We rent machine-tending robots to small metal shops that can't justify a fixed cell. Units change site every few weeks, and get bumped, splashed and driven over sills. We need a six-axis collaborative arm on a control cabinet and a self-driving base.

1. 150 units a year, at 40,000 euros each or less.
2. The arm carries 10 kg at its tool flange, tool included, out to 1,150 mm from its shoulder axis. Flange to ISO 9409-1-50-4-M6, for tools that we own.
3. With the tool supplied, it finds and picks up loose workpieces 20 to 50 mm wide, up to 2.5 kg.
4. Base and cabinet, with all that sticks out: 1,000 x 700 mm at most. It turns round in a 1.2 m aisle, drives at 1.2 m/s and crosses 8 mm sills.
5. The top lies 650 to 850 mm above the floor and carries 50 kg of trays beside the arm.
6. 260 kg at most without trays, for our tail lifts.
7. It stands firm with the arm at full reach and load. We can't drill customers' floors.
8. Seven hours' work on a charge. Our docks charge 48 V batteries at 15 A through two spring blades, 60 mm wide and 5 mm thick, 65 and 95 mm above the floor, minus below.
9. It works among people, to ISO 10218 and ISO 3691-4. It sees a person on any side, and has an emergency stop at both ends.
10. The arm is protected to IP54.
11. Upright panels near the floor take a 300 N push and come off singly with hand tools. The battery is changed without removing another unit.
12. The maker should be a machine builder with machining, sheet metal, welding and electrical assembly, and suppliers of castings, forgings, mouldings, extrusions, printed parts, stampings, gears, coatings and circuit boards.

## Design

**What sizes the robot**

Three cases rule: 10 kg at full reach, the base tipping under that arm, and a sill met with 50 kg of trays aboard. I plan on about 230 kg: base 120, cabinet 68, arm 40, tool 2. As drawn, base and cabinet come to 15 kg more; the tipping sums keep the lower, safer figure.

**Standing and driving**

1. *The arm stands near one end.* Its axis is 275 mm from the middle, which leaves about 570 mm of free deck in front of the adapter plate. In the middle it would leave two strips of about 300 mm, too short for most trays.

2. *Two drive wheels at mid-length, four casters.* The furthest bumper corner then sweeps a 1.0 m circle. With the drive axle 350 mm off the middle it would sweep 1.64 m, too much for the aisle.

3. *Rockers, so that the drive wheels keep their grip.* On a rigid chassis a sill under the casters would lift them. Two side rockers each carry a drive wheel and a caster; a cross rocker carries the other two casters. The side pivot lies 120 mm from the wheel and 230 mm from the caster, so about half the weight rests on the drive wheels.
   - With trays they carry about 1,280 N, which gives 770 N of traction at a friction of 0.6.
   - An 80 mm caster at an 8 mm sill asks √(40² − 32²)/32 = 0.75 of its load. The front pair carries about 800 N and asks 600 N.
   - Each 160 mm wheel has a 400 W motor with 20:1 gear: 23 N m rated, 65 peak. The peak gives 2 × 65/0.08 = 1,625 N, so grip is the limit.

4. *Four electric jacks carry the working robot.* On its wheels the chassis would tip about the side pivots, 120 mm from the middle. The base and cabinet resist with 188 × 9.81 × 0.12 = 221 N m; the loaded arm asks about 340. Ballast centred 350 mm out at the far end that also covers the shoulder's peak torque would weigh nearly 70 kg and break the mass limit. Jack feet 267 mm from the middle resist with 492 N m against 265. About 225 N m is left, and the shoulder's peak adds about 195.

**The arm, axis by axis**

5. *Three sizes of one hollow joint.* Each has a frameless motor, strain wave reducer, spring-applied brake and two encoders. One large size throughout would be simpler, but its bought parts weigh 5.15 kg against 0.96. Three of them at the wrist would add 12.6 × 9.81 × 1.2 = 148 N m at the shoulder, which has 15 to spare.

| Axis | Asked | Rated / peak, N m |
|---|---|---|
| J1 | about 110 N m, to stop in 0.6 s | 280 / 459 |
| J2 | 10 × 9.81 × 1.3 = 128, with the arm's weight about 265 | 280 / 459 |
| J3 | 10 × 9.81 × 0.693 = 68, with the forearm about 115 | 135 / 204 |
| J4 | 10 × 9.81 × 0.166 = 16, about 20 with the wrist | 41 / 70 |
| J5 | 10 × 9.81 × 0.109 = 11 | 41 / 70 |
| J6 | little, with a centred load | 41 / 70 |

   The reducer's crossed roller bearing takes the output loads. Through the gear the brakes hold 436, 202 and 61 N m, more than the load and less than the reducer's peak, at J3 by only 2 N m, so that brake's tolerance has to be checked.

6. *Housings and tubes are sand cast in A356.* At 150 to 300 of each a year, pressure dies for eight shapes would eat the price; cores give the hollow shapes, and only the seats are machined. At 459 N m the upper arm's waist, 113 mm across with a 5.5 mm wall, sees about 10 N/mm². Casting sets that wall, not strength.

7. *Seams keep out splashes without rubbing.* A running seam is a labyrinth with 0.4 mm of radial gap, backed by the reducer's lip seal. Silicone rings cover the radial screws.

**Base and cabinet**

8. *Laser-cut and welded steel below, a tube frame above.* Loads run through 40 mm square posts, so the skins can be 1.5 mm sheet, which saves mass. The adapter plate bolts through the deck into two solid 20 x 40 mm beams, 130 mm apart. J2's peak puts 459/0.13 = 3,530 N on each, about 75 N/mm² at the tapped holes.

9. *The deck is 10 mm aluminium, its top at 745 mm.* Trays of 50 kg in the middle of its 550 mm span give about 10 N/mm².

10. *Skirts are separate from the structure.* Four panels screw to welded posts. A 300 N push at the top of one end post gives 300 × 135/720 = 56 N/mm². The bumper is notched, so that a key reaches the screws behind it.

11. *Two 270° scanners at opposite corners* look out through a 29 mm slot above the skirt. Two stop buttons sit in recesses high on the cabinet's ends, a third in the band below.

**Tool**

12. *Parallel gripper, camera and ring light.* The pads open from 13 to 63 mm. Two rubber faces at 140 N and a friction of 0.3 hold 84 N; the workpiece weighs 25 N. The camera's mast would strike the wrist, so J6 is held between −117° and +94° with this tool.

**Power and cables**

13. A 48 V, 40 Ah battery holds 1,920 Wh; seven hours at 260 W take 1,820. Copper contacts 70 mm wide lie behind 8 mm slots, dead until the charge relay senses the dock.

14. Power and data run as one loom through the hollow joints: 6.3 mm thick in a 17 mm bore at the shoulder, 3.6 in 10 at the wrist. The loom takes each joint's turn as twist and is a wear part, its life still to be tested.

**Bought**

Motors, reducers, brakes, encoders, bearings, wheel drives, casters, jacks, battery, controllers, scanners, gripper, camera and light.

**Made**

- Chassis, rockers and frame: laser-cut plate and sawn bar or tube, welded in jigs, then coated.
- Skirts, bands, skins: laser cut, corners rolled. Doors: folded.
- Joint cores: turned; the shafts' journals are ground.
- Joint caps: injection moulded ABS.
- Deck and tool parts: routed, milled, turned or laser-cut aluminium.

**Assembly and service**

1. Weld the chassis; fit rockers, casters, jacks and wheel drives.
2. Fit and wire battery and electrical units. Add the skirts and wire their lights and bumpers, then close with ledges and lid, whose scanners are connected last.
3. Bolt on the cabinet with eight M8; fit controllers, doors, deck and adapter plate.
4. Build each joint core on the bench, then the arm from the foot outward, threading the looms seam by seam.
5. Fit the tool, calibrate, test the stops.

For service, the shelf leaves the battery's well open. Two people lift its 19 kg straight up by the handles, one at each door.

**Check against the brief**

1. Price: not costed; quotes must settle it before release. Sand castings, three joint sizes and welded plate serve it.
2. 10 kg at 1,150 mm: met on estimate, since it asks at most 113 + 137 = 250 of J2's 280 N m. With the load out at the fingers, the limit at full reach is 7 kg. Flange: met. A locating pin fixed in it would bar every tool that has no hole for one, so the pin is pressed into our tool plate and the flange has a 6 mm H7 hole; a tool with only a hole takes a loose pin. The 63 mm rim stands 8 mm high, as 2 mm would be too low to centre a tool from outside.
3. Workpieces: width met, 13 to 63 mm; finding them, and the grip on oily parts, to be tested.
4. Size: met, 879 x 604 mm. Aisle: met, 1.0 m with the arm folded over the deck. Speed: met, 1.4 m/s. Sills: to be tested.
5. Deck: met, 745 mm and 50 kg.
6. Mass: not shown, as about 245 kg leaves only 6%; pieces and cables have to be added up, then weighed.
7. Standing firm: met on estimate with the arm held still out level; missed so far if J1 swings it there at 120°/s during J2's peak. It then pulls outward with 27 × 2.09² = 118 N at 0.94 m, 111 N m where 30 is left, so J1's speed and J2's torque must be limited together. Missed too if the power fails while it swings upright. With the arm upright its reaction acts at shoulder height, so the controller holds J2 well below its rated torque there, low enough to keep all four feet loaded. A power cut still closes J2's brake with 436 N m, so the arm's safety limits must also cap J2's speed there. All these limits have to be worked out, with J3 turning as well, and then tested, J2's speed cap by cutting the power; they will cost some cycle time. The model that follows has neither these limits nor the changes under 8, 10 and 11 yet, and all of them hold up its release. The jacks have only 9 mm of stroke left after touching a level floor; the buyer has still to say whether sites need more.
8. Seven hours: not shown, as it uses 95% of a new battery and ageing takes the rest; a larger one or a lower draw has to be worked out, then tested. Dock: heights, current and polarity met; the blades' 1.5 mm of play up and down has to be checked against tyre wear and floors.
9. Safety standards: not shown; risk assessment and stopping distances come first, then tests. Sight on every side and stops at both ends: met.
10. IP54: not shown. The foot is open to the vented cabinet, and the flange's M6 holes to its wiring; both need seals, then a test.
11. Push: the posts hold; denting of the sheet is to be tested. Panels: met at the sides; missed at the ends, whose light and bumper leads run to the base controller with no plug near the skirt. Missed too in the band above, which is welded to the lid, so a dent there is a bigger repair. The leads of the end skirts, the band's stop button and the main switch each need a plug close behind the panel, with slack to reach it. The band's sections and the scanner covers must all screw to strips that are welded to the lid and bear the 300 N push. At the band's foot, 90 mm below the lid, that push gives 300 × 90/85, about 320 N/mm², in the 4 mm lid behind a strip 32 mm wide, more than its steel bears. So the width and number of the strips have to be worked out, as do the places of the plugs and the lengths of their leads. Battery: met.
12. Maker: met; all made parts fall to its own trades or the suppliers named.

design.py (build123d, millimetres) builds the pieces and their assembly, and ends with product, the parts list, where each made piece names the folder of its shop programs. Its other words: bodies: what moves as one, the first standing still; joins: how the copies of a body hold; joints: a tree, each at 0 in the pose drawn; stops: copies that meet at the end of a range; couples: gears, screws, belts and cables; rolls: how it runs on the floor; order: each copy with the way it comes from, and how far; show: about six seconds of the product at work; along: threaded on before the wire is fixed; carries: the load of its use; yearly: how many are made in a year; spec: the ratings, loads, sizes and flows of such a product; drives: what moves each axis; tools: tool points with their payload; harnesses: wires and cables with their ends, holds and runs, cut to length. Part 1 of 4:

FILE: design.py
"""Mobile manipulator: a six-axis 10 kg collaborative arm on a control cabinet and a self-driving base."""

import math
from types import SimpleNamespace as Sizes

from build123d import *


# ---------------------------------------------------------------- screws
# Those of the arm, tool, running gear, pivots and latches go in with medium threadlocker
CLEAR = {3: 3.4, 4: 4.5, 5: 5.5, 6: 6.6, 8: 9}
PITCH = {2: 0.4, 3: 0.5, 4: 0.7, 5: 0.8, 6: 1, 8: 1.25}
CAP_HEAD = {3: 5.5, 4: 7, 5: 8.5, 6: 10, 8: 13}
COUNTERBORE = {3: 6.5, 4: 8, 5: 10, 6: 11, 8: 15}
SUNK_HEAD = 2.24

# ---------------------------------------------------------------- base: outside
HALF_W, HALF_L, CORNER, SKIN, SEAM_GAP = 290, 420, 60, 1.5, 0.5
BUMPER_Z, BUMPER_OUT = (26, 48), 12
SKIRT_Z, SKIRT_SPLIT, LEDGE_T, LEDGE_ROUND = (27, 174), 260, 6, 5
SKIRT_END_SCREW, SKIRT_SIDE_SCREW, SKIRT_SCREW_Z = (124, 82), 229, (62, 145)
SKIRT_LEG_SCREW, BUMPER_LEAD = (271, 43.5), (150, 43.5)  # behind the bumper
BAND_Z, BAND_END_SEAM, BAND_SIDE_SEAM, BAND_LEFT_SEAM = (209, 303), 113, 252, 130
BAND_SCREW_IN, BAND_SCREW_Z, LAP_STRIP = 7.5, (223, 285), (32, 84, 5)
LIGHT_RUN, LIGHT_Z = 105, (139, 145, 161)
CHARGE_W, CHARGE_Z, CHARGE_RECESS = 180, (46, 135), 4
CHARGE_SLOT, CHARGE_SLOT_Z, CHARGE_SCREWS = (144, 8), (65, 95), [(0, 126), (-82, 67), (82, 67)]
CONTACT, CONTACT_STUD, CHARGE_FACE_T, CHARGE_CARRIER_T = (70, 16, 6), 24, 2, 10
CONTACT_POST = (9, 5)  # copper, so that the lug is clamped metal to metal
STOP_BOX, STOP_BOX_AT = (100, 60, 34), (-141, 255)
SWITCH_AT, PANEL_HOLE = (150, 256), 22.3
SCANNER_AT, SCANNER_D, SCANNER_BOLTS = (235, -365), 98, 30

# ---------------------------------------------------------------- base: chassis and running gear
FLOOR_Z, FLOOR_T, WEB_X, BULKHEAD_Y, WEB_T, LID_T = 33, 6, 165, 295, 5, 4
FLOOR_TOP, LID_Z = FLOOR_Z + FLOOR_T, BAND_Z[1] - LID_T
CROSSBAR = (560, 35, 15)
CROSSBAR_Y, WEB_TOP = BULKHEAD_Y + WEB_T / 2, LID_Z - CROSSBAR[2]
CABINET_BOLT_X = (-235, -90, 90, 235)
POST_T, SIDE_POST, SIDE_POST_Y, END_POST = 12, 70, 245, 30
TRAY_Z, TRAY_T, TRAY_Y = 134, 4, (50, BULKHEAD_Y)
WHEEL_D, WHEEL_W, TRACK, WHEEL_BOLTS, WHEEL_SEAT = 160, 40, 480, 22, 26
GEAR_D, GEAR_BOLTS, GEAR_FLANGE_T = 76, 46, 8
# It travels on three pivots, with the arm folded over the deck. The drive wheels carry half its weight, which takes the casters over a 10 mm sill
ROCKER_X, ROCKER_T, PIVOT_Y, PIVOT_Z, SIDE_PIVOT_Z, PIVOT_D = 195, 10, 120, 100, 75, 20
HUB_D, HUB_L, BUSH_D, BUSH_FLANGE, END_PLAY = 40, 46, 23, 1.5, 0.5
SIDE_STOP_Y, CROSS_STOP, STOP_PIN, SIDE_SWING, CROSS_SWING = 200, 95, 16, 2.5, 3
SIDE_STOP = math.hypot(SIDE_STOP_Y - PIVOT_Y, PIVOT_Z - SIDE_PIVOT_Z)
STOP_HOLE_R = {arm: round(STOP_PIN / 2 + arm * math.radians(swing) + 0.03, 2) for arm, swing in ((SIDE_STOP, SIDE_SWING), (CROSS_STOP, CROSS_SWING))}
CASTER_Y, CASTER_H, CASTER_WHEEL, CASTER_TRAIL, CASTER_BOLTS, CASTER_PLATE, PAD_T = 350, 104, 80, 22, 54, 70, 8
CASTER_ROOM, CASTER_ARCH = CASTER_TRAIL + CASTER_WHEEL / 2 + 7, (26, 14, 90)
# It works on four parking jacks. Each runs down until its foot takes load, then all lift 1 mm more; only then may the arm leave the deck,
# and the wheels have no torque until all four are home. At full reach and load the feet hold 225 N m more against tipping, where J2's peak adds 195
JACK_AT, JACK_W, JACK_Z, JACK_STROKE, JACK_RAM_D, JACK_NUT = (248, 267), 50, (43, 140, 168), 35, 22, (26, 20)
JACK_MOTOR, JACK_MOTOR_Y, JACK_BOLTS, JACK_BOLT_Z, JACK_LEAD = (32, 52), 55, 36, (52, 80), (150, 158, 12)
JACK_FOOT, JACK_FOOT_Z, JACK_STUD, JACK_THREAD, JACK_CHAMFER = (44, 12), 26, 16, 18, 12
BEARER_T, BEARER_H, BEARER_EAR = 10, 27, 132
BEARER_Y = JACK_AT[1] - JACK_W / 2 - BEARER_T / 2

# ---------------------------------------------------------------- cabinet
PLINTH_T, DECK_Z, DECK_T = 8, 735, 10
CABINET_Z = (BAND_Z[1] + PLINTH_T, DECK_Z + DECK_T - 1)
DOOR_HALF, DOOR_Z, DOOR_GAP, DOOR_LIP = 320, (320, 701), 2, 22
DOOR_MID, DOOR_H = sum(DOOR_Z) / 2, DOOR_Z[1] - DOOR_Z[0] - 2 * DOOR_GAP
HINGE_Y, HINGE_IN, HINGE_HOLE, HINGE_BLOCK, PIVOT_SHOULDER, DOOR_SWING = -278, 12, 6.3, (18, 30, 10), 4, 148  # pivots inside the door
VENT_RINGS, VENT_PITCH, VENT_HOLE, FAN, FAN_BOLTS = 5, 10.5, 6, 120, 105
LATCH, LATCH_Y, LATCH_BOLTS, KEEPER = (28, 116, 6), 276, 104, (20, 60, 6)
KEEPER_RAMP, KEEPER_IN, BUFFER, BUFFER_PITCH = (2.5, 20), SKIN + 2.5, (10, 3, 6), 40  # the cam rides up the ramp and squeezes the buffers by 0.5
STOP_CUP, STOP_CUP_AT = (70, 22), (196, 658)
ANTENNA_X, ANTENNA_Z, ANTENNA_D, ANTENNA_STUB = 170, (446, 584), 13, 454
CLAMP, CLAMP_Z, CLAMP_BOLTS, CLAMP_GAP = (42, 18, 13), 479, 27, 1
DECK_GROOVE, DECK_GROOVES, DECK_GROOVE_PITCH, DECK_GROOVE_Y = (6, 1.5), 19, 28, (-385, 135)
ADAPTER, ADAPTER_PAD, WIRE_HOLE = (225, 245, 15), (204, 4), 50
TUBE, RAIL_H, BEAM_W, BEAM_H, BEAM_Y = 40, 25, 20, 40, (-340, 210, 340)  # frame
FRAME_X, FRAME_HALF = HALF_W - SKIN - TUBE / 2, DOOR_HALF + 3  # the posts stand back from the opening, clear of the door's tail
ADAPTER_BOLT_X, DECK_BOLT_X = 98, 210
SHELF, SHELF_Y, SHELF_BOLTS = (480, 210, 4), 76, (456, 170)  # it leaves the battery's well open

# Bought electrical units: case, middle of the underside, screw size, and sockets (x, y, kind) on top
ON_TRAY, ON_PLINTH, ON_SHELF = TRAY_Z + TRAY_T, CABINET_Z[0], CABINET_Z[0] + SHELF[2]
UNITS = {
    "Charge relay": Sizes(case=(110, 36, 60), at=(-10, -260, FLOOR_TOP), bolt=4, ports={
        "dock": (-10, 0, "screw"), "coil": (-40, 0, "Micro-Fit 2x2"), "battery": (40, 0, "screw")}),
    "Battery": Sizes(case=(260, 190, 200), at=(0, -133, FLOOR_TOP), bolt=6, ports={
        "out": (90, 45, "XT90"), "charge": (30, -70, "XT60"), "enable": (-100, 70, "Micro-Fit 2"), "data": (-40, 70, "Micro-Fit 2")}),
    "Fuse block": Sizes(case=(36, 90, 30), at=(125, 105, ON_TRAY), bolt=4, ports={
        "in": (0, -32, "screw"), "out": (0, 0, "screw"), "aux": (0, 32, "screw")}),
    "Contactor": Sizes(case=(40, 90, 55), at=(55, 105, ON_TRAY), bolt=4, ports={
        "wheels": (0, -33, "screw"), "in": (0, -11, "screw"), "coil": (0, 11, "Micro-Fit 2x3"), "arm": (0, 33, "screw")}),
    "Wheel drive": Sizes(case=(150, 90, 40), at=(-70, 105, ON_TRAY), bolt=4, ports={
        "left motor": (-55, -30, "MR30"), "right motor": (-5, -30, "MR30"), "power": (50, -30, "XT90"),
        "left feedback": (-55, 0, "Micro-Fit 2x4"), "right feedback": (-5, 0, "Micro-Fit 2x4"), "bus": (25, 30, "Micro-Fit 2"), "stop": (55, 30, "Micro-Fit 2x3")}),
    "Converter": Sizes(case=(60, 110, 35), at=(115, 225, ON_TRAY), bolt=4, ports={
        "in": (0, -40, "screw"), "controller": (-14, -13, "screw"), "arm": (14, -13, "screw"), "computer": (0, 13, "screw"), "gateway": (0, 36, "screw")}),
    "Base controller": Sizes(case=(200, 110, 45), at=(-45, 225, ON_TRAY), bolt=4, ports={
        "corner 2": (-84, -38, "Micro-Fit 2x4"), "band stop": (-56, -38, "Micro-Fit 2x2"), "scanner 1": (-28, -38, "Micro-Fit 2x4"),
        "bus": (0, -38, "Micro-Fit 2"), "wheel stop": (28, -38, "Micro-Fit 2x3"), "coil": (56, -38, "Micro-Fit 2x3"), "corner 1": (84, -38, "Micro-Fit 2x5"),
        "charge": (-84, -4, "Micro-Fit 2x2"), "battery": (-56, -4, "Micro-Fit 2"), "arm stop": (-14, -4, "Micro-Fit 2x2"),
        "front stop": (42, -4, "Micro-Fit 2x2"), "power": (84, -4, "XT30"),
        "corner 3": (-70, 30, "Micro-Fit 2x5"), "rear stop": (-35, 30, "Micro-Fit 2x2"), "scanner 2": (0, 30, "Micro-Fit 2x4"), "net": (35, 30, "RJ45"),
        "corner 4": (70, 30, "Micro-Fit 2x4")}),
    "Vision computer": Sizes(case=(200, 100, 80), at=(-65, 358, ON_PLINTH), bolt=4, ports={
        "camera": (20, -30, "JST GH 2"), "power": (80, -30, "Micro-Fit 2"), "net": (50, 25, "RJ45")}),
    "Gateway": Sizes(case=(130, 100, 40), at=(140, 358, ON_PLINTH), bolt=4, ports={
        "computer": (-48, 25, "RJ45"), "base": (-48, -20, "RJ45"), "power": (-18, -30, "Micro-Fit 2"), "arm": (12, -20, "RJ45"),
        "antenna 1": (48, -20, "SMA"), "antenna 2": (48, 10, "SMA")}),
    "Arm controller": Sizes(case=(360, 200, 160), at=(0, SHELF_Y, ON_SHELF), bolt=4, ports={
        "fan 2": (-160, -80, "Micro-Fit 2"), "stop": (-60, 75, "Micro-Fit 2x2"), "data": (-25, 40, "JST GH 2"), "arm": (0, 60, "Mini-Fit 2x3"),
        "power": (70, 45, "XT90"), "logic": (115, 75, "Micro-Fit 2"), "net": (152, 60, "RJ45"), "fan 1": (160, -80, "Micro-Fit 2")}),
}
UNIT_FOOT, SOCKET_H, BATTERY_GRIP, BATTERY_GRIP_X = 4, 3, (16, 130, 40), 65

# ---------------------------------------------------------------- arm: axes and pose
ARM_Y, ARM_Z = 275, DECK_Z + DECK_T + ADAPTER[2] + ADAPTER_PAD[1]
SHOULDER_H, UPPER_ARM, FOREARM, FLANGE_DROP = 176.5, 607, 568, 108.5
LEAN, RISE, TOOL_TURN = 15, 17, 12
FOOT_R, FOOT_RIM, FOOT_BOLTS, FOOT_POCKET, FOOT_POCKET_AT = 105, 14, 90, 23, 103

# ---------------------------------------------------------------- arm: seams
# A blue ring of that radius and width hides the radial screws
RING_T, LAP, RUN_GAP, FIT, SEAM_FIT, HEAD_SUNK = 2.5, 3, 0.4, 0.02, 0.06, 0.1
RING_GRIP, RING_PLAY = 0.5, 0.3


def seam(r, width, screw, length, count, wall, deep, turns):
    return Sizes(r=r, width=width, screw=screw, length=length, count=count, turns=turns, free=r - RING_GRIP,
                 nose=r - RING_T, socket=r - RING_T - wall, floor=-width / 2 - deep, tip=width / 2 + LAP)


SEAM_L = seam(78, 12, 5, 16, 12, 5, 1, True)
SEAM_M = seam(59, 9.5, 4, 12, 12, 4, 1, True)
SEAM_S = seam(45, 7, 3, 10, 8, 3.5, 1, True)
UPPER_ROOT = seam(74.5, 9.5, 4, 12, 12, 4.5, 12, False)
UPPER_TIP = seam(58, 7, 3, 10, 12, 4, 9, False)
FORE_ROOT = seam(50, 4.5, 4, 10, 6, 4, 10, False)
FORE_TIP = seam(43, 4.5, 4, 10, 6, 4, 10, False)
# Radius of each tube at even steps between its rings
UPPER_RADII, FORE_RADII = (74.5, 69.5, 63, 58.5, 56.5, 56.5, 58), (50, 46.5, 44, 42.5, 42, 42, 43)
UPPER_WALL, FORE_WALL, SPIGOT_WALL = 5.5, 4.5, 8

# ---------------------------------------------------------------- arm: joint modules
# z runs from the output seam to the cap
CAP_SLANT, CAP_WALL, CAP_RECESS, GASKET_T, GASKET_GAP, DISC_T = 20, 2.5, 2, 3, 2, 1
RIB_ANGLES, RIB, RIB_REACH, RIB_PLAY = (22, 75, 105, 158, 202, 235, 270, 342), (3.3, 1.6), 5, 0.6
LID_SEAL_R, LID_SEAL, LID_GROOVE = 51, 2, (2.8, 1.6)
BEARING_W, BEARING_LIP, SHIM_ROOM, SHAFT_PLAY, SPIGOT, READER_H, BOARD_T, PILLAR_STUD = 7, 1.5, 1.5, 0.05, 2, 12, 1.6, 6
MOTOR_RING_Z, OUTPUT_RING_Z, READ_GAP, TAIL_BEARING_Z, RING_SCREW = (0.5, 4.5), (5, 9), 0.8, (10.8, 14.8), (2, 5)  # from the brake's back
TAIL_BEARING_W, SEAL_RELIEF = TAIL_BEARING_Z[1] - TAIL_BEARING_Z[0], 1.5
GEAR_PILOT = (1, 2)  # the step on the reducer's back; a turned rim of the motor carrier centres on it, H7/h6
PILOT_PLAY, TUBE_TIGHT = 0.03, 0.04  # on the diameter
JOURNAL_TIGHT, SHAFT_FLAT = 0.01, 1.3  # k5 journals; two flats at each end drive the wave generator and the brake disc
PILLAR_ANGLE, PLATE_SCREW_ANGLE, BRAKE_LEAD_ANGLE, READER_LEAD_ANGLE = 90, 30, 135, 50


def module(**given):
    """A joint's sizes, with the levels of its stack."""
    m = Sizes(**given)
    m.mouth = m.seam.width / 2 + 0.25
    m.gear_z = m.seam.tip + 1 + m.gear_screw
    m.seal_z = m.gear_z + 0.5 - m.core.seal[2]
    m.carrier_z = m.gear_z + m.gear_t
    m.seat_z = m.carrier_z + m.flange_t
    m.wall_z = m.carrier_z + BEARING_LIP + BEARING_W
    m.stack_z = m.wall_z + 1.5 + m.winding
    m.stator_top = m.stack_z + m.stack + m.winding
    m.plate_z = m.stator_top + 1.5 + SPIGOT
    m.brake_z = m.plate_z - SPIGOT + BEARING_W + SHIM_ROOM + BEARING_LIP
    m.encoder_z = m.brake_z + m.brake_h
    m.board_z = m.brake_z + m.pillars[0]
    m.boss_z = m.board_z + BOARD_T + m.pillars[1]
    return m


# The shaft, bearings, encoders and board that the shoulder and elbow share, and those of the wrists
WIDE = Sizes(name="Large", shaft=30, bore=24, tube=(22, 2.5), bearing=42, bearing_name="61806", tail=(20, 27), tail_name="61704", seal=(26, 34, 4),
             brake_r=37, brake_bolts=32, pillar_r=41.5, disc_r=46, board_r=50, board_flat=45,
             plugs={"J1": (-19, 27), "J2": (30, -2), "J3": (-30, 0), "J4": (-36, 25), "J5": (25, 32), "J6": (19, 19), "J7": (28, 19), "J8": (-16, 39)},
             bus=("+48V",) * 3 + ("GND",) * 3, phases="UUUVVVWWW")
SLIM = Sizes(name="Small", shaft=20, bore=15, tube=(14, 2), bearing=32, bearing_name="61804", tail=(12, 18), tail_name="61701", seal=(17, 23, 3),
             brake_r=24.5, brake_bolts=21, pillar_r=28.5, disc_r=33, board_r=38, board_flat=33,
             plugs={"J1": (-14, 18), "J2": (23, -2), "J3": (-20.5, 0), "J4": (-24, 17), "J5": (17, 23), "J6": (15, 12), "J7": (24, 12), "J8": (-12, 29)},
             bus=("+48V", "GND"), phases="UVW")
BRAKE_NETS, ENCODER_NETS, SPUR_NETS = ("COIL", "BRAKE"), ("+3V3", "GND", "SCK", "MISO", "CS1", "CS2"), ("SPUR", "GND")
DATA_NETS, GRIPPER_NETS, CAMERA_NETS = ("CANH", "CANL", "T1P", "T1N"), ("GRIP", "GND", "RSA", "RSB"), ("CAM", "GND", "T1P", "T1N")
LARGE = module(name="Shoulder", seam=SEAM_L, core=WIDE, belly=81, top=74, length=197, wall=5.5, branch_z=87, branch_x=103, blend=12, cut_z=150, shelf=13,
               gear_r=71, gear_t=32, gear_bolts=66, gear_screw=5, gear_length=50, out_r=58, out_bolts=50, out_screw=6, out_length=25, spline_r=41, flange_t=8,
               barrel_r=59, stator_r=51, rotor_r=30, stack=25, winding=7, notch=20, brake_h=27, pillars=(45, 35), ratio=120)
MEDIUM = module(name="Elbow", seam=SEAM_M, core=WIDE, belly=62, top=54, length=154, wall=4.5, branch_z=66, branch_x=73, blend=6, cut_z=109, shelf=10,
                gear_r=55, gear_t=25, gear_bolts=51, gear_screw=4, gear_length=40, out_r=44, out_bolts=38.5, out_screw=4, out_length=20, spline_r=32, flange_t=8,
                barrel_r=45, stator_r=38, rotor_r=24, stack=16, winding=5, notch=20, brake_h=17, pillars=(35, 25), ratio=100)
SMALL = module(name="Wrist", seam=SEAM_S, core=SLIM, belly=47.5, top=44, length=160, wall=4, branch_z=62, branch_x=63, blend=10, cut_z=104, shelf=8,
               gear_r=40, gear_t=22, gear_bolts=37, gear_screw=3, gear_length=35, out_r=31.5, out_bolts=27, out_screw=3, out_length=16, spline_r=22, flange_t=7,
               barrel_r=32, stator_r=25, rotor_r=15.5, stack=16, winding=5, notch=10, brake_h=17, pillars=(35, 35), ratio=100)
KNUCKLE = Sizes(seam=SEAM_M, core=WIDE, belly=61, top=58, length=128, wall=4.5, branch_z=58, branch_x=72, blend=7, lid=7)

# ---------------------------------------------------------------- tool: z = 0 at the flange's face, the camera toward -y
FLANGE_H, FLANGE_R, FLANGE_FLOOR, FLANGE_ROOM, FLANGE_PORT_Z = FLANGE_DROP - SMALL.branch_z, 44, 14, 37, 29
ISO_FACE, ISO_RIM, ISO_RECESS, ISO_BOLTS, DOWEL = 63, 8, 31.5, 25, 6  # ISO 9409-1-50-4-M6; a tool centres in the recess or round the rim
ISO_BOLT_ANGLE = 20  # between the gripper's radial screws
ISO_DOWEL_ANGLE = ISO_BOLT_ANGLE - 45
TOOL_BOARD_R, TOOL_BOARD_BOLTS, TOOL_BOARD_LIFT = 34, 25, 3
TOOL_TIE_R, TOOL_TIE_ANGLE = 28, -12  # a tie goes through this hole and round the board's rim
TOOL_PLUGS = {"J1": (17, -20), "J2": (0, 13), "J3": (-8, -8), "J4": (-17, -8)}
SOCKET_ANGLE, GLAND_ANGLE = 90, 230
TOOL_PLATE, COUPLING = (76, 8), (66, 12)
GRIPPER, GRIPPER_CHAMFER, GRIPPER_PLUG_Z, STROKE, JAW_X, JAW_H, FINGER = (75, 134), 12, -34, 25, 35, 8, (14, 20, 42)
GRIPPER_SCREW_Y, GRIPPER_SCREW_Z, GRIPPER_SEAM_Z = 18, (-94, -122), -128
FINGER_PAD = (20, 19, 1.5)  # rubber
GRIPPER_END, PINION_R = -TOOL_PLATE[1] - GRIPPER[1], 6
CAMERA_Y, CAMERA, CAMERA_Z, LENS_D = -100, (29, 42), 18, 37
MAST, MAST_Y, MAST_Z, MAST_EYE, MAST_BOLTS = (30, 8), -57, (-42, 142), 22, 18
MAST_GROOVE, MAST_DOWEL = 1.5, 4  # they locate the mast on the plate's edge
# The arm's J6 turns 360 degrees each way, but this tool's mast would meet the last wrist's branch at -127 and +104 from where it is drawn.
# With this tool on, the arm controller's safety limits hold J6 between these angles, watched by both of the joint's encoders
J6_TOOL_LIMITS = (-117, 94)
PLUG_THREAD, PLUG_OUT, PLUG_TAIL = 5, 16, 12  # M8 circular connector, IEC 61076-2-104
CAMERA_BOLT_Z = (CAMERA_Z + 6, CAMERA_Z + CAMERA[1] - 6)
RING_LIGHT, LIGHT_BRACKET_T, LIGHT_BOLT_X = (124, 52, 23), 4, 22

X, Y, Z = Vector(1, 0, 0), Vector(0, 1, 0), Vector(0, 0, 1)
ON_BASE = (Align.CENTER, Align.CENTER, Align.MIN)
HALF_TURN, FLIP = Rot(0, 0, 180), Rot(180, 0, 0)
DRILLED = []  # the hole table of what has been built, for the machines' programs


# ================================================================ features
def facing(origin, way, across=None):
    """A place whose z points that way."""
    return Plane(origin, x_dir=across, z_dir=way).location


def polar(r, angle, z=0):
    return Vector(r * math.cos(math.radians(angle)), r * math.sin(math.radians(angle)), z)


def circle_of(r, count, z, start=0, up=True):
    """Places on a bolt circle."""
    return [Pos(polar(r, start + 360 * k / count, z)) * (Location() if up else FLIP) for k in range(count)]


def square_of(width, depth, z, up=True):
    return [Pos(sx * width / 2, sy * depth / 2, z) * (Location() if up else FLIP) for sx in (-1, 1) for sy in (-1, 1)]


def spokes_of(r, count, z=0, start=0):
    """Places round a cylinder, facing outward."""
    return [Rot(0, 0, start + 360 * k / count) * facing((r, 0, z), X, Y) for k in range(count)]


def section(*corners):
    """A closed outline; a third number at a corner is its chamfer."""
    points = []
    for before, here, after in zip(corners[-1:] + corners[:-1], corners, corners[1:] + corners[:1]):
        at = Vector(here[:2])
        points += [at + (Vector(side[:2]) - at).normalized() * here[2] for side in (before, after)] if len(here) > 2 else [at]
    with BuildSketch() as outline:
        Polygon(*[(p.X, p.Y) for p in points], align=None)
    return outline.sketch


def turned(outline, place=Location(), mode=Mode.ADD):
    """Revolves an outline of radius and height about the place's z."""
    revolve(place * (Plane.XZ * outline), Axis.Z.located(place), mode=mode)


def sleeve(inner, outer, z0, z1, place=Location(), mode=Mode.ADD):
    turned(section((inner, z0), (outer, z0), (outer, z1), (inner, z1)), place, mode)


def block(xs, ys, zs, mode=Mode.ADD):
    with Locations((sum(xs) / 2, sum(ys) / 2, sum(zs) / 2)):
        Box(abs(xs[1] - xs[0]), abs(ys[1] - ys[0]), abs(zs[1] - zs[0]), mode=mode)


def drill(places, d, depth, tap=False, blind=False, sink=0, counterbore=None, ream=False, pitch=None):
    """Holes that go down from each place: plain, tapped, countersunk, counterbored (diameter, depth) or reamed."""
    pitch = pitch or PITCH.get(d)
    core = d - pitch if tap else d
    drilled = depth + (3 * pitch if tap else 1 if ream else 0) * blind
    if sink:
        mouth = [(sink / 2 + 1, 1), (d / 2, (d - sink) / 2)]
    elif counterbore:
        mouth = [(counterbore[0] / 2, 0.5), (counterbore[0] / 2, -counterbore[1]), (d / 2, -counterbore[1])]
    else:
        mouth = [(d / 2, 0.5)]
    end = [(d / 2, -depth)] + [(core / 2, -depth)] * blind if tap or not blind else []
    end += [(core / 2, -drilled), (0, -drilled - 0.3 * core)] if blind else [(0, -depth)]
    with BuildPart() as hole:
        turned(section((0, mouth[0][1]), *mouth, *end))
    with Locations(*places):
        add(hole.part, mode=Mode.SUBTRACT)
    DRILLED.extend(Sizes(at=place.position, along=-Plane(place).z_dir, d=d, core=core, depth=depth, drilled=drilled,
                         tap=tap, pitch=pitch, blind=blind, sink=sink, counterbore=counterbore, ream=ream) for place in places)


def bores(places, d, depth):
    """The holes of a bought or printed piece."""
    with Locations(*places):
        Cylinder(d / 2, depth, align=(Align.CENTER, Align.CENTER, Align.MAX), mode=Mode.SUBTRACT)


def threads(places, d, depth, male=False, pitch=None):
    return [{"male": male, "d": d, "pitch": pitch or PITCH[d], "from": place.position, "to": (place * Pos(0, 0, -depth)).position} for place in places]


# ================================================================ standard parts
def hex_socket(across, top, depth):
    with BuildSketch(Plane.XY.offset(top)) as socket:
        RegularPolygon(across / 2, 6, major_radius=False)
    extrude(socket.sketch, -depth, mode=Mode.SUBTRACT)


def make_cap_screw(d, length):
    with BuildPart() as screw:
        turned(section((0, -length), (d / 2, -length, 0.1 * d), (d / 2, 0), (CAP_HEAD[d] / 2, 0), (CAP_HEAD[d] / 2, d, 0.1 * d), (0, d)))
        hex_socket({3: 2.5, 4: 3, 5: 4, 6: 5, 8: 6}[d], d, 0.55 * d)
    return screw.part


def make_sunk_screw(d, length):
    with BuildPart() as screw:
        turned(section((0, -length), (d / 2, -length, 0.1 * d), (d / 2, (1 - SUNK_HEAD) * d / 2), (SUNK_HEAD * d / 2, 0), (0, 0)))
        hex_socket({3: 2, 4: 2.5, 5: 3, 6: 4}[d], 0, 0.44 * d)
    return screw.part


def make_button_screw(d, length):
    with BuildPart() as screw:
        with BuildSketch(Plane.XZ):
            with BuildLine():
                rim, crown = (0.95 * d, 0.1 * d), (0.42 * d, 0.55 * d)
                Polyline(crown, (0, crown[1]), (0, -length), (d / 2, -length), (d / 2, 0), (rim[0], 0), rim)
                RadiusArc(crown, rim, 1.1 * d)
            make_face()
        revolve(axis=Axis.Z)
        hex_socket({3: 2, 4: 2.5, 5: 3}[d], crown[1], 0.35 * d)
    return screw.part


def make_set_screw(d, length):
    with BuildPart() as screw:
        turned(section((0, -length), (d / 2, -length, 0.1 * d), (d / 2, 0), (0, 0)))
        hex_socket(d / 2, 0, 0.6 * d)
    return screw.part


def make_dowel(d, length):
    with BuildPart() as pin:
        turned(section((0, 0), (d / 2, 0, 0.6), (d / 2, length, 0.6), (0, length)))
    return pin.part


def make_washer(bore, outside, height):
    with BuildPart() as washer:
        sleeve(bore / 2, outside / 2, 0, height)
    return washer.part


def make_nut():
    with BuildPart() as nut:
        with BuildSketch():
            RegularPolygon(3.5, 6, major_radius=False)
            Circle(2, mode=Mode.SUBTRACT)
        extrude(amount=3.2)
    return nut.part


def make_bearing_shim(core):
    """Picked at assembly: the two lips then take the wave generator's thrust, one each way."""
    return make_washer(core.bearing - 4, core.bearing - 0.2, SHIM_ROOM - SHAFT_PLAY)


def make_pillar(length):
    with BuildPart() as pillar:
        with BuildSketch():
            RegularPolygon(2.5, 6, major_radius=False)
        extrude(amount=length)
        sleeve(0, 1.5, -PILLAR_STUD, 0)
        bores([Pos(0, 0, length)], 3, 9)
    return pillar.part


def make_bearing_inner(d, outside, width):
    race, mid, ball = d / 2 + 0.16 * (outside - d), width / 2, 0.2 * width
    with BuildPart() as ring:
        turned(section((d / 2, 0, width / 20), (race, 0), (race, mid - ball), (race - ball / 2, mid), (race, mid + ball), (race, width), (d / 2, width, width / 20)))
    return ring.part


def make_bearing_outer(d, outside, width):
    """The outer ring with the balls and seals."""
    race, mid, ball = d / 2 + 0.16 * (outside - d) + 0.05, width / 2, 0.2 * width
    with BuildPart() as ring:
        turned(section((race, 0), (outside / 2, 0, width / 20), (outside / 2, width, width / 20), (race, width), (race, mid + ball), (race - ball / 2, mid), (race, mid - ball)))
    return ring.part


def make_shaft_seal(core):
    lip, rim, width = core.seal[0] / 2, core.seal[1] / 2 + 0.05, core.seal[2]
    with BuildPart() as seal:
        turned(section((lip + 0.8, 0), (rim, 0, 0.3), (rim, width), (rim - 1, width), (rim - 1, 1), (lip + 1.4, 1), (lip + 0.7, width - 0.5), (lip, width - 0.7), (lip, width - 1.2)))
    return seal.part


def make_web_grommet():
    r = JACK_LEAD[2] / 2
    with BuildPart() as grommet:
        turned(section((r - 1.5, -WEB_T - 1), (r + 0.1, -WEB_T - 1, 0.5), (r + 0.1, 0), (r + 2, 0), (r + 2, 1.5), (r - 1.5, 1.5, 0.8)))
    return grommet.part


# ================================================================ arm: skin
def barrel(m, inset=0):
    """The bellied outline of a housing and its cap, or of the room inside it."""
    with BuildSketch() as outline:
        with BuildLine():
            ThreePointArc((m.seam.r - inset, 0), (m.belly - inset, m.branch_z), (m.top - inset, m.length))
            Polyline((m.top - inset, m.length), (0, m.length), (0, 0), (m.seam.r - inset, 0))
        make_face()
    return outline.sketch


def branch_place(m):
    return facing((m.branch_x, 0, m.branch_z), X, -Z)


def cap_plane(m):
    return Plane(Pos(0, 0, m.cut_z) * Rot(0, -CAP_SLANT, 0))


def tee(m, joint):
    """The solid outer body of a housing: its barrel, and the branch blended into it."""
    with BuildPart() as body:
        turned(barrel(m), HALF_TURN)
        sleeve(0, joint.r, -m.branch_x, 20, branch_place(m))
        fillet(body.edges().filter_by(GeomType.BSPLINE), m.blend)
    return body.part


def seam_screws(joint):
    return spokes_of(joint.nose, joint.count, start=180 / joint.count)


def cut_socket(joint, place, bonded=False):
    """Machines the end of a branch: the ring's seat, the socket for the next member and the radial screw holes."""
    half, far = joint.width / 2, joint.r + 1
    land = [(joint.nose, joint.tip)] if joint.turns else [(joint.nose, half), (joint.r + 0.5, half), (joint.r + 0.5, joint.tip)]
    turned(section((0, joint.floor), (joint.socket, joint.floor), (joint.socket, joint.tip, 0.5), *land[::-1],
                   (joint.nose, -half), (far, -half), (far, 30), (0, 30)), place, Mode.SUBTRACT)
    holes, wall = [place * spot for spot in seam_screws(joint)], joint.nose - joint.socket + 1
    if bonded:
        drill(holes, joint.screw + 0.2, wall)
    else:
        drill(holes, CLEAR[joint.screw], wall, sink=SUNK_HEAD * joint.screw + 2 * HEAD_SUNK)


def housing_room(m, joint, wash=0):
    """The cored room behind the reducer's seat, and the wire way into the branch."""
    floor = m.seat_z + m.shelf
    with BuildPart() as room:
        turned(barrel(m, m.wall + wash), HALF_TURN)
        sleeve(0, joint.socket - 4, -m.branch_x, 60, branch_place(m))
        sleeve(0, m.belly - m.wall + 1, 0, floor, HALF_TURN, Mode.SUBTRACT)
    return room.part


def housing_bores(m):
    """Radius and depth of each step of the mouth: labyrinth, clearance, pilot, way for the motor."""
    return [(m.seam.nose + RUN_GAP, m.seam.tip + 0.5), (m.gear_r + 0.3, m.carrier_z - 4), (m.gear_r + 4 * FIT, m.seat_z), (m.barrel_r + 0.5, m.seat_z + m.shelf + 1)]


def housing(m, joint, bonded=False):
    with BuildPart() as part:
        add(tee(m, joint))
        split(bisect_by=cap_plane(m), keep=Keep.BOTTOM)
        split(bisect_by=Plane.XY.offset(m.mouth), keep=Keep.TOP)
        add(housing_room(m, joint), mode=Mode.SUBTRACT)
        for r, depth in housing_bores(m):
            sleeve(0, r, 0, depth, HALF_TURN, Mode.SUBTRACT)
        cut_socket(joint, branch_place(m), bonded)
        drill(circle_of(m.gear_bolts, m.seam.count, m.seat_z, 180 / m.seam.count, up=False), m.gear_screw, m.shelf, tap=True)
    return part.part


def make_base_housing():
    return housing(LARGE, SEAM_L)


def make_shoulder_housing():
    return housing(LARGE, UPPER_ROOT)


def make_elbow_housing():
    return housing(MEDIUM, UPPER_TIP)


def make_forearm_housing():
    return housing(SMALL, FORE_TIP, bonded=True)


def make_wrist_housing():
    return housing(SMALL, SEAM_S)


def cap_face(m, boss_z):
    """The recess for the disc, and under it the three screw seats."""
    top = m.length - CAP_RECESS
    turned(section((0, top), (m.core.disc_r + 0.3, top), (m.core.disc_r + 0.3 + CAP_RECESS, m.length), (0, m.length)), mode=Mode.SUBTRACT)
    bores(circle_of(m.core.pillar_r, 3, top, PILLAR_ANGLE), COUNTERBORE[3], top - boss_z - 3)
    bores(circle_of(m.core.pillar_r, 3, top, PILLAR_ANGLE), CLEAR[3], top - boss_z)


def cap_room(m):
    with BuildPart() as room:
        turned(barrel(m, CAP_WALL))
        split(bisect_by=Plane.XY.offset(m.length - CAP_RECESS - CAP_WALL), keep=Keep.BOTTOM)
        with Locations(*circle_of(m.core.pillar_r, 3, m.boss_z, PILLAR_ANGLE)):
            Cone(5.5, 6, 10, align=ON_BASE, mode=Mode.SUBTRACT)
    return room.part


def inner_radius(m, z):
    """Of a housing, between its belly and its cap."""
    return m.belly - m.wall - (m.belly - m.top) * ((z - m.branch_z) / (m.length - m.branch_z)) ** 2


def cap_ribs(m):
    """Ribs between the wire ways reach into the housing, so that a knock on the cap doesn't bend the pillars."""
    with BuildPart() as ribs:
        for angle in RIB_ANGLES:
            rim = m.cut_z + polar(m.top, angle).X * math.tan(math.radians(CAP_SLANT))
            outer, foot = inner_radius(m, rim) - RIB_PLAY - 0.4, Rot(0, 0, angle) * Pos(0, 0, rim - RIB_REACH)
            for reach in (0, 8):
                with BuildPart() as rib:
                    extrude(foot * section(*[(r, side * RIB[1] / 2) for r, side in ((outer - RIB[0], -1), (outer + reach, -1), (outer + reach, 1), (outer - RIB[0], 1))]),
                            m.length - CAP_RECESS - 1 - foot.position.Z, taper=-0.55)
                    if reach:
                        split(bisect_by=cap_plane(m).offset(GASKET_T + 0.5), keep=Keep.TOP)
                add(rib.part)
        turned(barrel(m, 1.5), mode=Mode.INTERSECT)
    return ribs.part


def make_cap(m):
    with BuildPart() as cap:
        turned(barrel(m))
        fillet(cap.edges().sort_by(Axis.Z)[-1], 4)
        add(cap_room(m), mode=Mode.SUBTRACT)
        split(bisect_by=cap_plane(m).offset(GASKET_GAP), keep=Keep.TOP)
        add(cap_ribs(m))
        cap_face(m, m.boss_z)
    return cap.part


def make_cap_gasket(m):
    with BuildPart() as wall:
        turned(barrel(m, 0.3))
        turned(barrel(m, 3.8), mode=Mode.SUBTRACT)
        split(bisect_by=cap_plane(m), keep=Keep.BOTTOM)
    rim = cap_plane(m).to_local_coords(wall.faces().filter_by(GeomType.PLANE).sort_by(Axis.Z)[-1])
    with BuildPart() as gasket:
        extrude(rim, GASKET_T, dir=Z)
    return gasket.part


def make_cap_disc(core):
    with BuildPart() as disc:
        Cylinder(core.disc_r, DISC_T, align=ON_BASE)
    return disc.part


def make_ring(joint):  # drawn at its free size, 1 mm under its seat's diameter; stretched on, it lies flush between two shoulders
    with BuildPart() as ring:
        sleeve(joint.free - RING_T, joint.free, -joint.width / 2, joint.width / 2 - RING_PLAY)
    return ring.part


def knuckle_room():
    m, end = KNUCKLE, KNUCKLE.length - KNUCKLE.lid
    with BuildPart() as room:
        turned(barrel(m, m.wall), HALF_TURN)
        turned(section((0, 0), (m.seam.socket - 4, 0), (m.seam.socket - 4, 10), (m.belly, 24), (m.belly, end - 9), (0, end - 9)), HALF_TURN, Mode.INTERSECT)
        sleeve(0, m.seam.socket - 4, -60, 5, HALF_TURN)
        sleeve(0, m.core.pillar_r - 6, end - 12, end + 60, HALF_TURN)
        sleeve(0, FORE_ROOT.socket - 4, -m.branch_x, 60, branch_place(m))
    return room.part


def knuckle_body():
    with BuildPart() as body:
        add(tee(KNUCKLE, FORE_ROOT))
        sleeve(0, KNUCKLE.seam.r, -20, 0, HALF_TURN)
    return body.part


def make_elbow_knuckle():
    m, end = KNUCKLE, KNUCKLE.length - KNUCKLE.lid
    with BuildPart() as part:
        add(knuckle_body())
        split(bisect_by=Plane.XY.offset(end), keep=Keep.BOTTOM)
        add(knuckle_room(), mode=Mode.SUBTRACT)
        cut_socket(m.seam, FLIP)
        cut_socket(FORE_ROOT, branch_place(m), bonded=True)
        drill(circle_of(m.core.pillar_r, 3, end, PILLAR_ANGLE), 3, 9, tap=True)
    return part.part


def make_knuckle_lid():
    m, end = KNUCKLE, KNUCKLE.length - KNUCKLE.lid
    with BuildPart() as lid:
        turned(barrel(m))
        fillet(lid.edges().sort_by(Axis.Z)[-1], 4)
        split(bisect_by=Plane.XY.offset(end), keep=Keep.TOP)
        cap_face(m, end)
        sleeve(LID_SEAL_R - LID_GROOVE[0] / 2, LID_SEAL_R + LID_GROOVE[0] / 2, end, end + LID_GROOVE[1], mode=Mode.SUBTRACT)
    return lid.part


def make_lid_seal():
    with BuildPart() as seal:
        Torus(LID_SEAL_R, LID_SEAL / 2)
    return seal.part


UPPER = Sizes(length=UPPER_ARM - LARGE.branch_x - MEDIUM.branch_x, root=UPPER_ROOT, tip=UPPER_TIP, radii=UPPER_RADII, wall=UPPER_WALL)
FORE = Sizes(length=FOREARM - KNUCKLE.branch_x - SMALL.branch_x, root=FORE_ROOT, tip=FORE_TIP, radii=FORE_RADII, wall=FORE_WALL)


def link_ends(link):
    """Where a tube's skin begins and ends; z = 0 is the middle of its first ring."""
    return link.root.tip + 0.1, link.length - link.tip.tip - 0.1


def link_body(link, stock=0):
    """A waisted tube, solid, with a spigot at each end."""
    z0, z1 = link_ends(link)
    skin = [(r, z0 + (z1 - z0) * k / (len(link.radii) - 1)) for k, r in enumerate(link.radii)]
    low, high = link.root.floor - stock, link.length - link.tip.floor + stock
    root, tip = link.root.socket - SEAM_FIT + stock, link.tip.socket - SEAM_FIT + stock
    with BuildSketch() as outline:
        with BuildLine():
            Spline(*skin)
            Polyline(skin[-1], (tip, z1 + stock), (tip, high), (0, high + stock), (0, low - stock), (root, low), (root, z0 - stock), skin[0])
        make_face()
    return outline.sketch


def link_room(link, past=1):
    z0, z1 = link_ends(link)
    inside = [(r - link.wall, z0 + (z1 - z0) * k / (len(link.radii) - 1)) for k, r in enumerate(link.radii)]
    first, last = [tuple(0.6 * a + 0.4 * b for a, b in zip(end, near)) for end, near in (inside[:2], inside[:-3:-1])]
    low, high = link.root.floor - past, link.length - link.tip.floor + past
    root, tip = link.root.socket - SPIGOT_WALL, link.tip.socket - SPIGOT_WALL
    with BuildSketch() as outline:
        with BuildLine():
            Spline(first, *inside[1:-1], last)
            Polyline(last, (tip, z1 - 2), (tip, high), (0, high + 2), (0, low - 2), (root, low), (root, z0 + 2), first)
        make_face()
    return outline.sketch


def link_tube(link):
    with BuildPart() as tube:
        turned(link_body(link))
        turned(link_room(link), mode=Mode.SUBTRACT)
        for joint, z in ((link.root, 0), (link.tip, link.length)):
            drill(spokes_of(joint.socket - SEAM_FIT, joint.count, z, 180 / joint.count), joint.screw, SPIGOT_WALL + 1, tap=True)
    return tube.part


def make_upper_arm():
    return link_tube(UPPER)


def make_forearm():
    return link_tube(FORE)


FOOT_H = SHOULDER_H - LARGE.branch_z


def foot_section():
    s = SEAM_L
    neck, tip, floor = FOOT_H - s.width / 2, FOOT_H + s.tip, FOOT_H + s.floor
    with BuildSketch() as outline:
        with BuildLine():
            Polyline((s.r, neck - 6), (s.r, neck), (s.nose, neck), (s.nose, tip), (s.socket + 0.5, tip), (s.socket, tip - 0.5), (s.socket, floor),
                     (s.socket - 3.5, floor), (s.socket - 3.5, floor - 6), (s.r - 2, 24), (s.r - 2, 0), (FOOT_R, 0), (FOOT_R, FOOT_RIM))
            TangentArc((s.r, neck - 6), (FOOT_R, FOOT_RIM), tangent=(0, -1))
        make_face()
    return outline.sketch


def make_foot():
    with BuildPart() as foot:
        turned(foot_section())
        with BuildSketch(Plane.XY.offset(FOOT_RIM + 1)):
            with PolarLocations(FOOT_POCKET_AT, 4, 45):
                Circle(FOOT_POCKET)
        extrude(amount=FOOT_H, mode=Mode.SUBTRACT)
        drill(circle_of(FOOT_BOLTS, 4, 0, 45, up=False), CLEAR[8], FOOT_RIM + 1)
        drill(circle_of(FOOT_BOLTS, 2, 0, up=False), DOWEL + FIT, 9, blind=True, ream=True)
        drill([Pos(0, 0, FOOT_H) * spot for spot in seam_screws(SEAM_L)], CLEAR[5], 6, sink=SUNK_HEAD * 5 + 2 * HEAD_SUNK)
    return foot.part


# ================================================================ arm: inside a joint
def gear_bolts(m, z, up=False):
    return circle_of(m.gear_bolts, m.seam.count, z, 180 / m.seam.count, up)


def output_bolts(m, z):
    return circle_of(m.out_bolts, m.seam.count, z, up=False)


def plate_bolts(m, z):
    return circle_of((m.stator_r + m.barrel_r) / 2, 3, z, PLATE_SCREW_ANGLE)


def output_section(m):
    s, face, bore, pilot = m.seam, m.gear_z - 1, (m.core.tail[0] - TUBE_TIGHT) / 2, m.spline_r + 0.2 - FIT
    relief, seat, floor = m.core.seal[0] / 2 + 1, m.core.seal[1] / 2, m.seal_z - SEAL_RELIEF
    return section((bore, s.floor, 0.5), (s.socket - SEAM_FIT, s.floor, 0.6), (s.socket - SEAM_FIT, s.tip), (m.out_r, s.tip), (m.out_r, face),
                   (pilot, face), (pilot, face + 1.5, 0.3), (seat, face + 1.5, 0.5), (seat, m.seal_z), (relief, m.seal_z), (relief, floor), (bore, floor, 0.4))


def make_output_flange(m):
    s = m.seam
    with BuildPart() as flange:
        turned(output_section(m))
        drill(output_bolts(m, s.floor), CLEAR[m.out_screw], m.gear_z - 1 - s.floor, counterbore=(COUNTERBORE[m.out_screw], m.out_screw + 0.5))
        drill(spokes_of(s.socket - SEAM_FIT, s.count, start=180 / s.count), s.screw, s.length - (s.nose - s.socket) + 2, tap=True, blind=True)
    return flange.part


def wire_tube_span(m):
    return m.seam.floor, m.encoder_z + TAIL_BEARING_Z[1]


def wire_tube_section(m):
    """Both ends are turned down: one is pressed into the flange up to its shoulder, the other carries the output code ring and the tail bearing."""
    (low, high), (d, wall) = wire_tube_span(m), m.core.tube
    bore, end, root, tail = d / 2 - wall, m.core.tail[0] / 2, m.seal_z - SEAL_RELIEF, m.encoder_z + OUTPUT_RING_Z[0]
    return section((bore, low), (end, low, 0.3), (end, root), (d / 2, root), (d / 2, tail), (end, tail), (end, high, 0.3), (bore, high))


def make_wire_tube(m):
    with BuildPart() as tube:
        turned(wire_tube_section(m))
    return tube.part


def make_grommet(core):
    seat, rim = core.tube[0] / 2 - core.tube[1], core.tail[0] / 2 + 0.8
    with BuildPart() as grommet:
        turned(section((seat - 0.7, -5), (seat + 0.2, -5, 0.4), (seat + 0.2, 0), (rim, 0), (rim, 1.5), (seat - 0.7, 1.5, 0.8)))
    return grommet.part


def carrier_section(m):
    seat, lip = m.core.bearing / 2, m.core.bearing / 2 - 2
    pilot, rim = m.gear_r - GEAR_PILOT[0] + PILOT_PLAY / 2, m.carrier_z - GEAR_PILOT[1] + 0.2
    return section((lip, m.carrier_z), (pilot, m.carrier_z), (pilot, rim, 0.3), (m.gear_r, rim),
                   (m.gear_r, m.seat_z, 0.5), (m.barrel_r, m.seat_z), (m.barrel_r, m.plate_z, 0.5),
                   (m.stator_r + FIT, m.plate_z, 0.5), (m.stator_r + FIT, m.stack_z), (m.stator_r - 1.2, m.stack_z), (m.stator_r - 1.2, m.wall_z),
                   (seat, m.wall_z, 0.3), (seat, m.carrier_z + BEARING_LIP), (lip, m.carrier_z + BEARING_LIP))


NOTCH_DEPTH, NOTCH_R = 10, 3.5


def make_motor_carrier(m):
    with BuildPart() as carrier:
        turned(carrier_section(m))
        block((-m.barrel_r - 1, 0), (-m.notch / 2, m.notch / 2), (m.plate_z - NOTCH_DEPTH, m.plate_z), Mode.SUBTRACT)
        drill(gear_bolts(m, m.carrier_z), CLEAR[m.gear_screw], m.flange_t)
        drill(plate_bolts(m, m.plate_z), 3, 10, tap=True, blind=True)
    return carrier.part


def bearing_plate_section(m):
    seat, lip, low = m.core.bearing / 2 + FIT / 2, m.core.bearing / 2 - 2, m.plate_z - SPIGOT
    return section((seat, low, 0.3), (m.stator_r - 2 * FIT, low, 0.3), (m.stator_r - 2 * FIT, m.plate_z), (m.barrel_r, m.plate_z), (m.barrel_r, m.brake_z, 0.3),
                   (lip, m.brake_z), (lip, m.brake_z - BEARING_LIP), (seat, m.brake_z - BEARING_LIP))


def make_bearing_plate(m):
    thick = m.brake_z - m.plate_z
    with BuildPart() as plate:
        turned(bearing_plate_section(m))
        block((-m.barrel_r - 1, -m.stator_r), (-m.notch / 2, m.notch / 2), (m.plate_z, m.brake_z), Mode.SUBTRACT)  # the motor's leads lie here on the way into the housing
        fillet([edge for edge in plate.edges().filter_by(Axis.Z) if abs(edge.center().X + m.stator_r) < 0.01], NOTCH_R)
        drill(plate_bolts(m, m.brake_z), CLEAR[3], thick)
        drill(circle_of(m.core.brake_bolts, 3, m.brake_z) + circle_of(m.core.pillar_r, 3, m.brake_z, PILLAR_ANGLE), 3, thick + SPIGOT, tap=True)
    return plate.part


def journals(m):
    """From and to of the shaft's two bearing seats."""
    return (m.carrier_z, m.wall_z), (m.plate_z - SPIGOT, m.brake_z - 1)


def seal_land(m):
    """The shaft's nose runs in a lip seal in the output flange, which keeps the gear's grease from the encoders and the brake."""
    return m.seal_z - 0.5, m.gear_z + 3


def shaft_section(m, stock=0):
    r, low, high = m.core.shaft / 2, m.gear_z + 3, m.encoder_z + 4
    (a0, a1), (b0, b1) = journals(m)
    seat, land, nose = r + JOURNAL_TIGHT / 2 + stock, m.core.seal[0] / 2 + stock, seal_land(m)[0]
    return section((m.core.bore / 2, nose), (land, nose, 0.5), (land, low), (r - 0.5, low, 0.4),
                   (r - 0.5, a0), (seat, a0, 0.3), (seat, a1), (r + 1.5, a1), (r + 1.5, m.stack_z - 3),
                   (r + 3, m.stack_z - 3), (r + 3, m.stack_z), (r + 1.5, m.stack_z), (r + 1.5, b0, 0.3), (seat, b0), (seat, b1, 0.3),
                   (r - 0.5, b1), (r - 0.5, m.encoder_z + 0.5), (r - 1, m.encoder_z + 0.5), (r - 1, high, 0.3), (m.core.bore / 2, high))


def flats(m):
    """End face and shoulder of the shaft's two pairs of flats."""
    return (m.gear_z + 3, m.carrier_z - 1), (m.encoder_z + 4, m.brake_z - 0.5)


def make_rotor_shaft(m):
    r = m.core.shaft / 2
    with BuildPart() as shaft:
        turned(shaft_section(m))
        for span in flats(m):
            for side in (-1, 1):
                block((-r, r), (side * (r - SHAFT_FLAT), side * r), span, Mode.SUBTRACT)
    return shaft.part


def flatted_bore(m, z0, z1):
    """A sliding fit on the shaft's flats."""
    r = m.core.shaft / 2
    with BuildSketch(Plane.XY.offset(z0)) as bore:
        Circle(r - 0.5 + FIT)
        Rectangle(2 * r, 2 * (r - SHAFT_FLAT + 2 * FIT), mode=Mode.INTERSECT)
    extrude(bore.sketch, z1 - z0, mode=Mode.SUBTRACT)


def make_reducer_case(m):
    """Outer ring of the crossed roller bearing, with its rollers and the hat-shaped flexspline."""
    r, race, back = m.out_r + 0.1, m.gear_z + m.gear_t * 0.62, m.carrier_z
    pilot, step = m.gear_r - GEAR_PILOT[0], back - GEAR_PILOT[1]
    with BuildPart() as case:
        turned(section((r, m.gear_z), (m.gear_r, m.gear_z, 0.3), (m.gear_r, step), (pilot, step), (pilot, back, 0.25),
                       (r, back), (r, back - 0.5), (m.spline_r - 0.8, back - 0.5),
                       (m.spline_r - 0.8, m.gear_z + 2), (m.spline_r, m.gear_z + 2), (m.spline_r, back - 1.5), (r, back - 1.5), (r, race + 3), (r - 3, race), (r, race - 3)))
        bores(gear_bolts(m, m.gear_z), CLEAR[m.gear_screw], m.gear_t)
    return case.part


def make_reducer_output(m):
    """Circular spline and inner ring of the crossed roller bearing."""
    r, race = m.out_r, m.gear_z + m.gear_t * 0.62
    with BuildPart() as ring:
        turned(section((m.spline_r + 0.2, m.gear_z - 1, 0.5), (r, m.gear_z - 1), (r, race - 3), (r - 3, race), (r, race + 3),
                       (r, m.carrier_z - 2.5), (m.spline_r + 0.2, m.carrier_z - 2.5)))
        bores(output_bolts(m, m.gear_z - 1), m.out_screw, 2 * m.out_screw + 1)
    return ring.part


def make_wave_generator(m):
    hub, (low, high) = m.core.shaft / 2 + 2.5, flats(m)[0]
    with BuildPart() as cam:
        turned(section((0, low), (m.spline_r - 0.9, low, 0.5), (m.spline_r - 0.9, low + m.gear_t / 3, 0.5), (hub, low + m.gear_t / 3), (hub, high), (0, high)))
        flatted_bore(m, low, high)
    return cam.part

def make_stator(m):
    bore, top = m.rotor_r + 0.5, m.stack_z + m.stack
    with BuildPart() as stator:
        turned(section((bore, m.stack_z), (bore + 1, m.stack_z), (bore + 1, m.stack_z - m.winding, 1.5), (m.stator_r - 2, m.stack_z - m.winding, 1.5),
                       (m.stator_r - 2, m.stack_z), (m.stator_r, m.stack_z, 0.5), (m.stator_r, top), (m.stator_r - 2, top), (m.stator_r - 2, m.stator_top, 1),
                       (bore + 1, m.stator_top, 1.5), (bore + 1, top), (bore, top)))
    return stator.part


def make_rotor(m):
    bore = m.core.shaft / 2 + 1.5 + FIT
    with BuildPart() as rotor:
        turned(section((bore, m.stack_z, 0.5), (m.rotor_r, m.stack_z), (m.rotor_r, m.stack_z + m.stack), (bore, m.stack_z + m.stack)))
    return rotor.part


def make_brake(m):
    """Friction plate, armature and coil body, with the room for the disc between them."""
    c, bore = m.core, m.core.shaft / 2 + 2.5
    with BuildPart() as brake:
        turned(section((bore, 0), (c.brake_r, 0), (c.brake_r, m.brake_h), (bore, m.brake_h), (bore, 5.1), (c.brake_bolts - 3, 5.1), (c.brake_bolts - 3, 1.9), (bore, 1.9)))
        bores(circle_of(c.brake_bolts, 3, m.brake_h), CLEAR[3], m.brake_h)
    return brake.part


def make_brake_disc(m):
    """It floats along the shaft, so that it runs free when the coil pulls."""
    hub, rim = m.core.shaft / 2 + 2, m.core.brake_bolts - 3.5
    with BuildPart() as disc:
        turned(section((0, 0), (hub, 0), (hub, 2), (rim, 2), (rim, 5), (hub, 5), (hub, 12), (0, 12)))
        flatted_bore(m, 0, 12)
    return disc.part


def motor_ring_screw(r):
    """It bears on one of the shaft's flats."""
    return spokes_of(r, 1, sum(MOTOR_RING_Z) / 2, 90)


def output_ring_screw(r):
    return spokes_of(r, 1, sum(OUTPUT_RING_Z) / 2, 180)


def make_motor_code_ring(core):
    bore, rim, (low, high) = core.shaft / 2 - 1 + FIT / 2, core.shaft / 2 + 7, MOTOR_RING_Z
    with BuildPart() as ring:
        turned(section((bore, low, 0.3), (rim, low), (rim, high), (bore, high)))
        bores(motor_ring_screw(rim), RING_SCREW[0], rim - bore + 1)
    return ring.part


def make_output_code_ring(core):
    bore, rim, (low, high) = core.tail[0] / 2 + FIT / 2, core.shaft / 2 + 2, OUTPUT_RING_Z
    with BuildPart() as ring:
        turned(section((bore, low, 0.4), (rim, low), (rim, high), (bore, high)))
        bores(output_ring_screw(rim), RING_SCREW[0], rim - bore + 1)
    return ring.part


def make_encoder_reader(core):
    """Its bearing centres it on the wire tube before its screws are tightened."""
    r, seat, (lip, top) = core.shaft / 2, core.tail[1] / 2 - FIT, TAIL_BEARING_Z
    first, second = MOTOR_RING_Z[1] + READ_GAP, OUTPUT_RING_Z[1] + READ_GAP
    with BuildPart() as reader:
        turned(section((r + 8, 0), (core.brake_r, 0), (core.brake_r, READER_H), (seat + 3, READER_H), (seat + 3, top), (seat, top, 0.3), (seat, lip),
                       (seat - 1, lip), (seat - 1, second), (r + 3, second), (r + 3, first), (r + 8, first)))
        bores(circle_of(core.brake_bolts, 3, READER_H), CLEAR[3], READER_H)
    return reader.part


def make_drive_board(core):
    with BuildPart() as board:
        with BuildSketch():
            Circle(core.board_r)
            Rectangle(2 * core.board_flat, 3 * core.board_r, mode=Mode.INTERSECT)
            Circle(core.tube[0] / 2, mode=Mode.SUBTRACT)
            with PolarLocations(core.pillar_r, 3, PILLAR_ANGLE):
                Circle(1.6, mode=Mode.SUBTRACT)
        extrude(amount=BOARD_T)
    return board.part


# ================================================================ tool
SOCKET_PLACE, GLAND_PLACE = (spokes_of(FLANGE_R, 1, FLANGE_PORT_Z, angle)[0] for angle in (SOCKET_ANGLE, GLAND_ANGLE))
GRIPPER_PLUGS = [facing((FLANGE_R + 2, 0, GRIPPER_PLUG_Z), X, Z), SOCKET_PLACE * Pos(0, 0, 2) * HALF_TURN]
MAST_SEAT = facing((0, MAST_Y - MAST_GROOVE, -TOOL_PLATE[1] / 2), -Y, X)
MAST_FRONT, MAST_MID = MAST_Y - MAST[1], MAST_Y - MAST[1] / 2
CAMERA_BACK, LIGHT_TOP = CAMERA_Y + CAMERA[0] / 2, MAST_Z[0] - LIGHT_BRACKET_T


def mast_bolts(y, *levels):
    return [facing((side * MAST_BOLTS / 2, y, z), -Y, X) for side in (-1, 1) for z in levels]


def camera_bolts(y):
    return [spot * FLIP for spot in mast_bolts(y, *CAMERA_BOLT_Z)]


def mast_foot_bolts(z):
    return [Pos(side * MAST_BOLTS / 2, MAST_MID, z) * FLIP for side in (-1, 1)]


def light_bolts(z):
    return [Pos(side * LIGHT_BOLT_X, MAST_MID, z) for side in (-1, 1)]


def finger_bolts(z):
    return [Pos(JAW_X - 6, side * 5, z) * FLIP for side in (-1, 1)]


def tool_flange_section():
    s, h = SEAM_S, FLANGE_H
    return section((0, 6), (ISO_RECESS / 2, 6), (ISO_RECESS / 2, 0, 0.5), (ISO_FACE / 2, 0, 0.5), (ISO_FACE / 2, ISO_RIM), (FLANGE_R, ISO_RIM, 1.5),
                   (FLANGE_R, h - s.width / 2), (s.nose, h - s.width / 2), (s.nose, h + s.tip), (s.socket, h + s.tip, 0.5), (s.socket, h + s.floor),
                   (FLANGE_ROOM, h + s.floor), (FLANGE_ROOM, FLANGE_FLOOR), (0, FLANGE_FLOOR))


def make_tool_flange():
    with BuildPart() as flange:
        turned(tool_flange_section())
        drill(circle_of(ISO_BOLTS, 4, 0, ISO_BOLT_ANGLE, up=False), 6, FLANGE_FLOOR, tap=True)
        drill(circle_of(ISO_BOLTS, 1, 0, ISO_DOWEL_ANGLE, up=False), DOWEL + FIT / 2, 7, blind=True, ream=True)  # H7, for the tool's pin
        drill(circle_of(TOOL_BOARD_BOLTS, 2, FLANGE_FLOOR, 90), 3, 7, tap=True, blind=True)
        drill([SOCKET_PLACE], 8, FLANGE_R - FLANGE_ROOM + 1, tap=True, pitch=1)
        drill([GLAND_PLACE], 8, FLANGE_R - FLANGE_ROOM + 1, tap=True)
        drill([Pos(0, 0, FLANGE_H) * spot for spot in seam_screws(SEAM_S)], CLEAR[3], 4.5, sink=SUNK_HEAD * 3 + 2 * HEAD_SUNK)
    return flange.part


TOOL_BOARD_HOLES = circle_of(TOOL_BOARD_BOLTS, 2, 0, 90) + [Pos(polar(TOOL_TIE_R, TOOL_TIE_ANGLE))]


def make_tool_board():
    with BuildPart() as board:
        with BuildSketch():
            Circle(TOOL_BOARD_R)
            with Locations(*TOOL_BOARD_HOLES):
                Circle(1.6, mode=Mode.SUBTRACT)
        extrude(amount=BOARD_T)
    return board.part
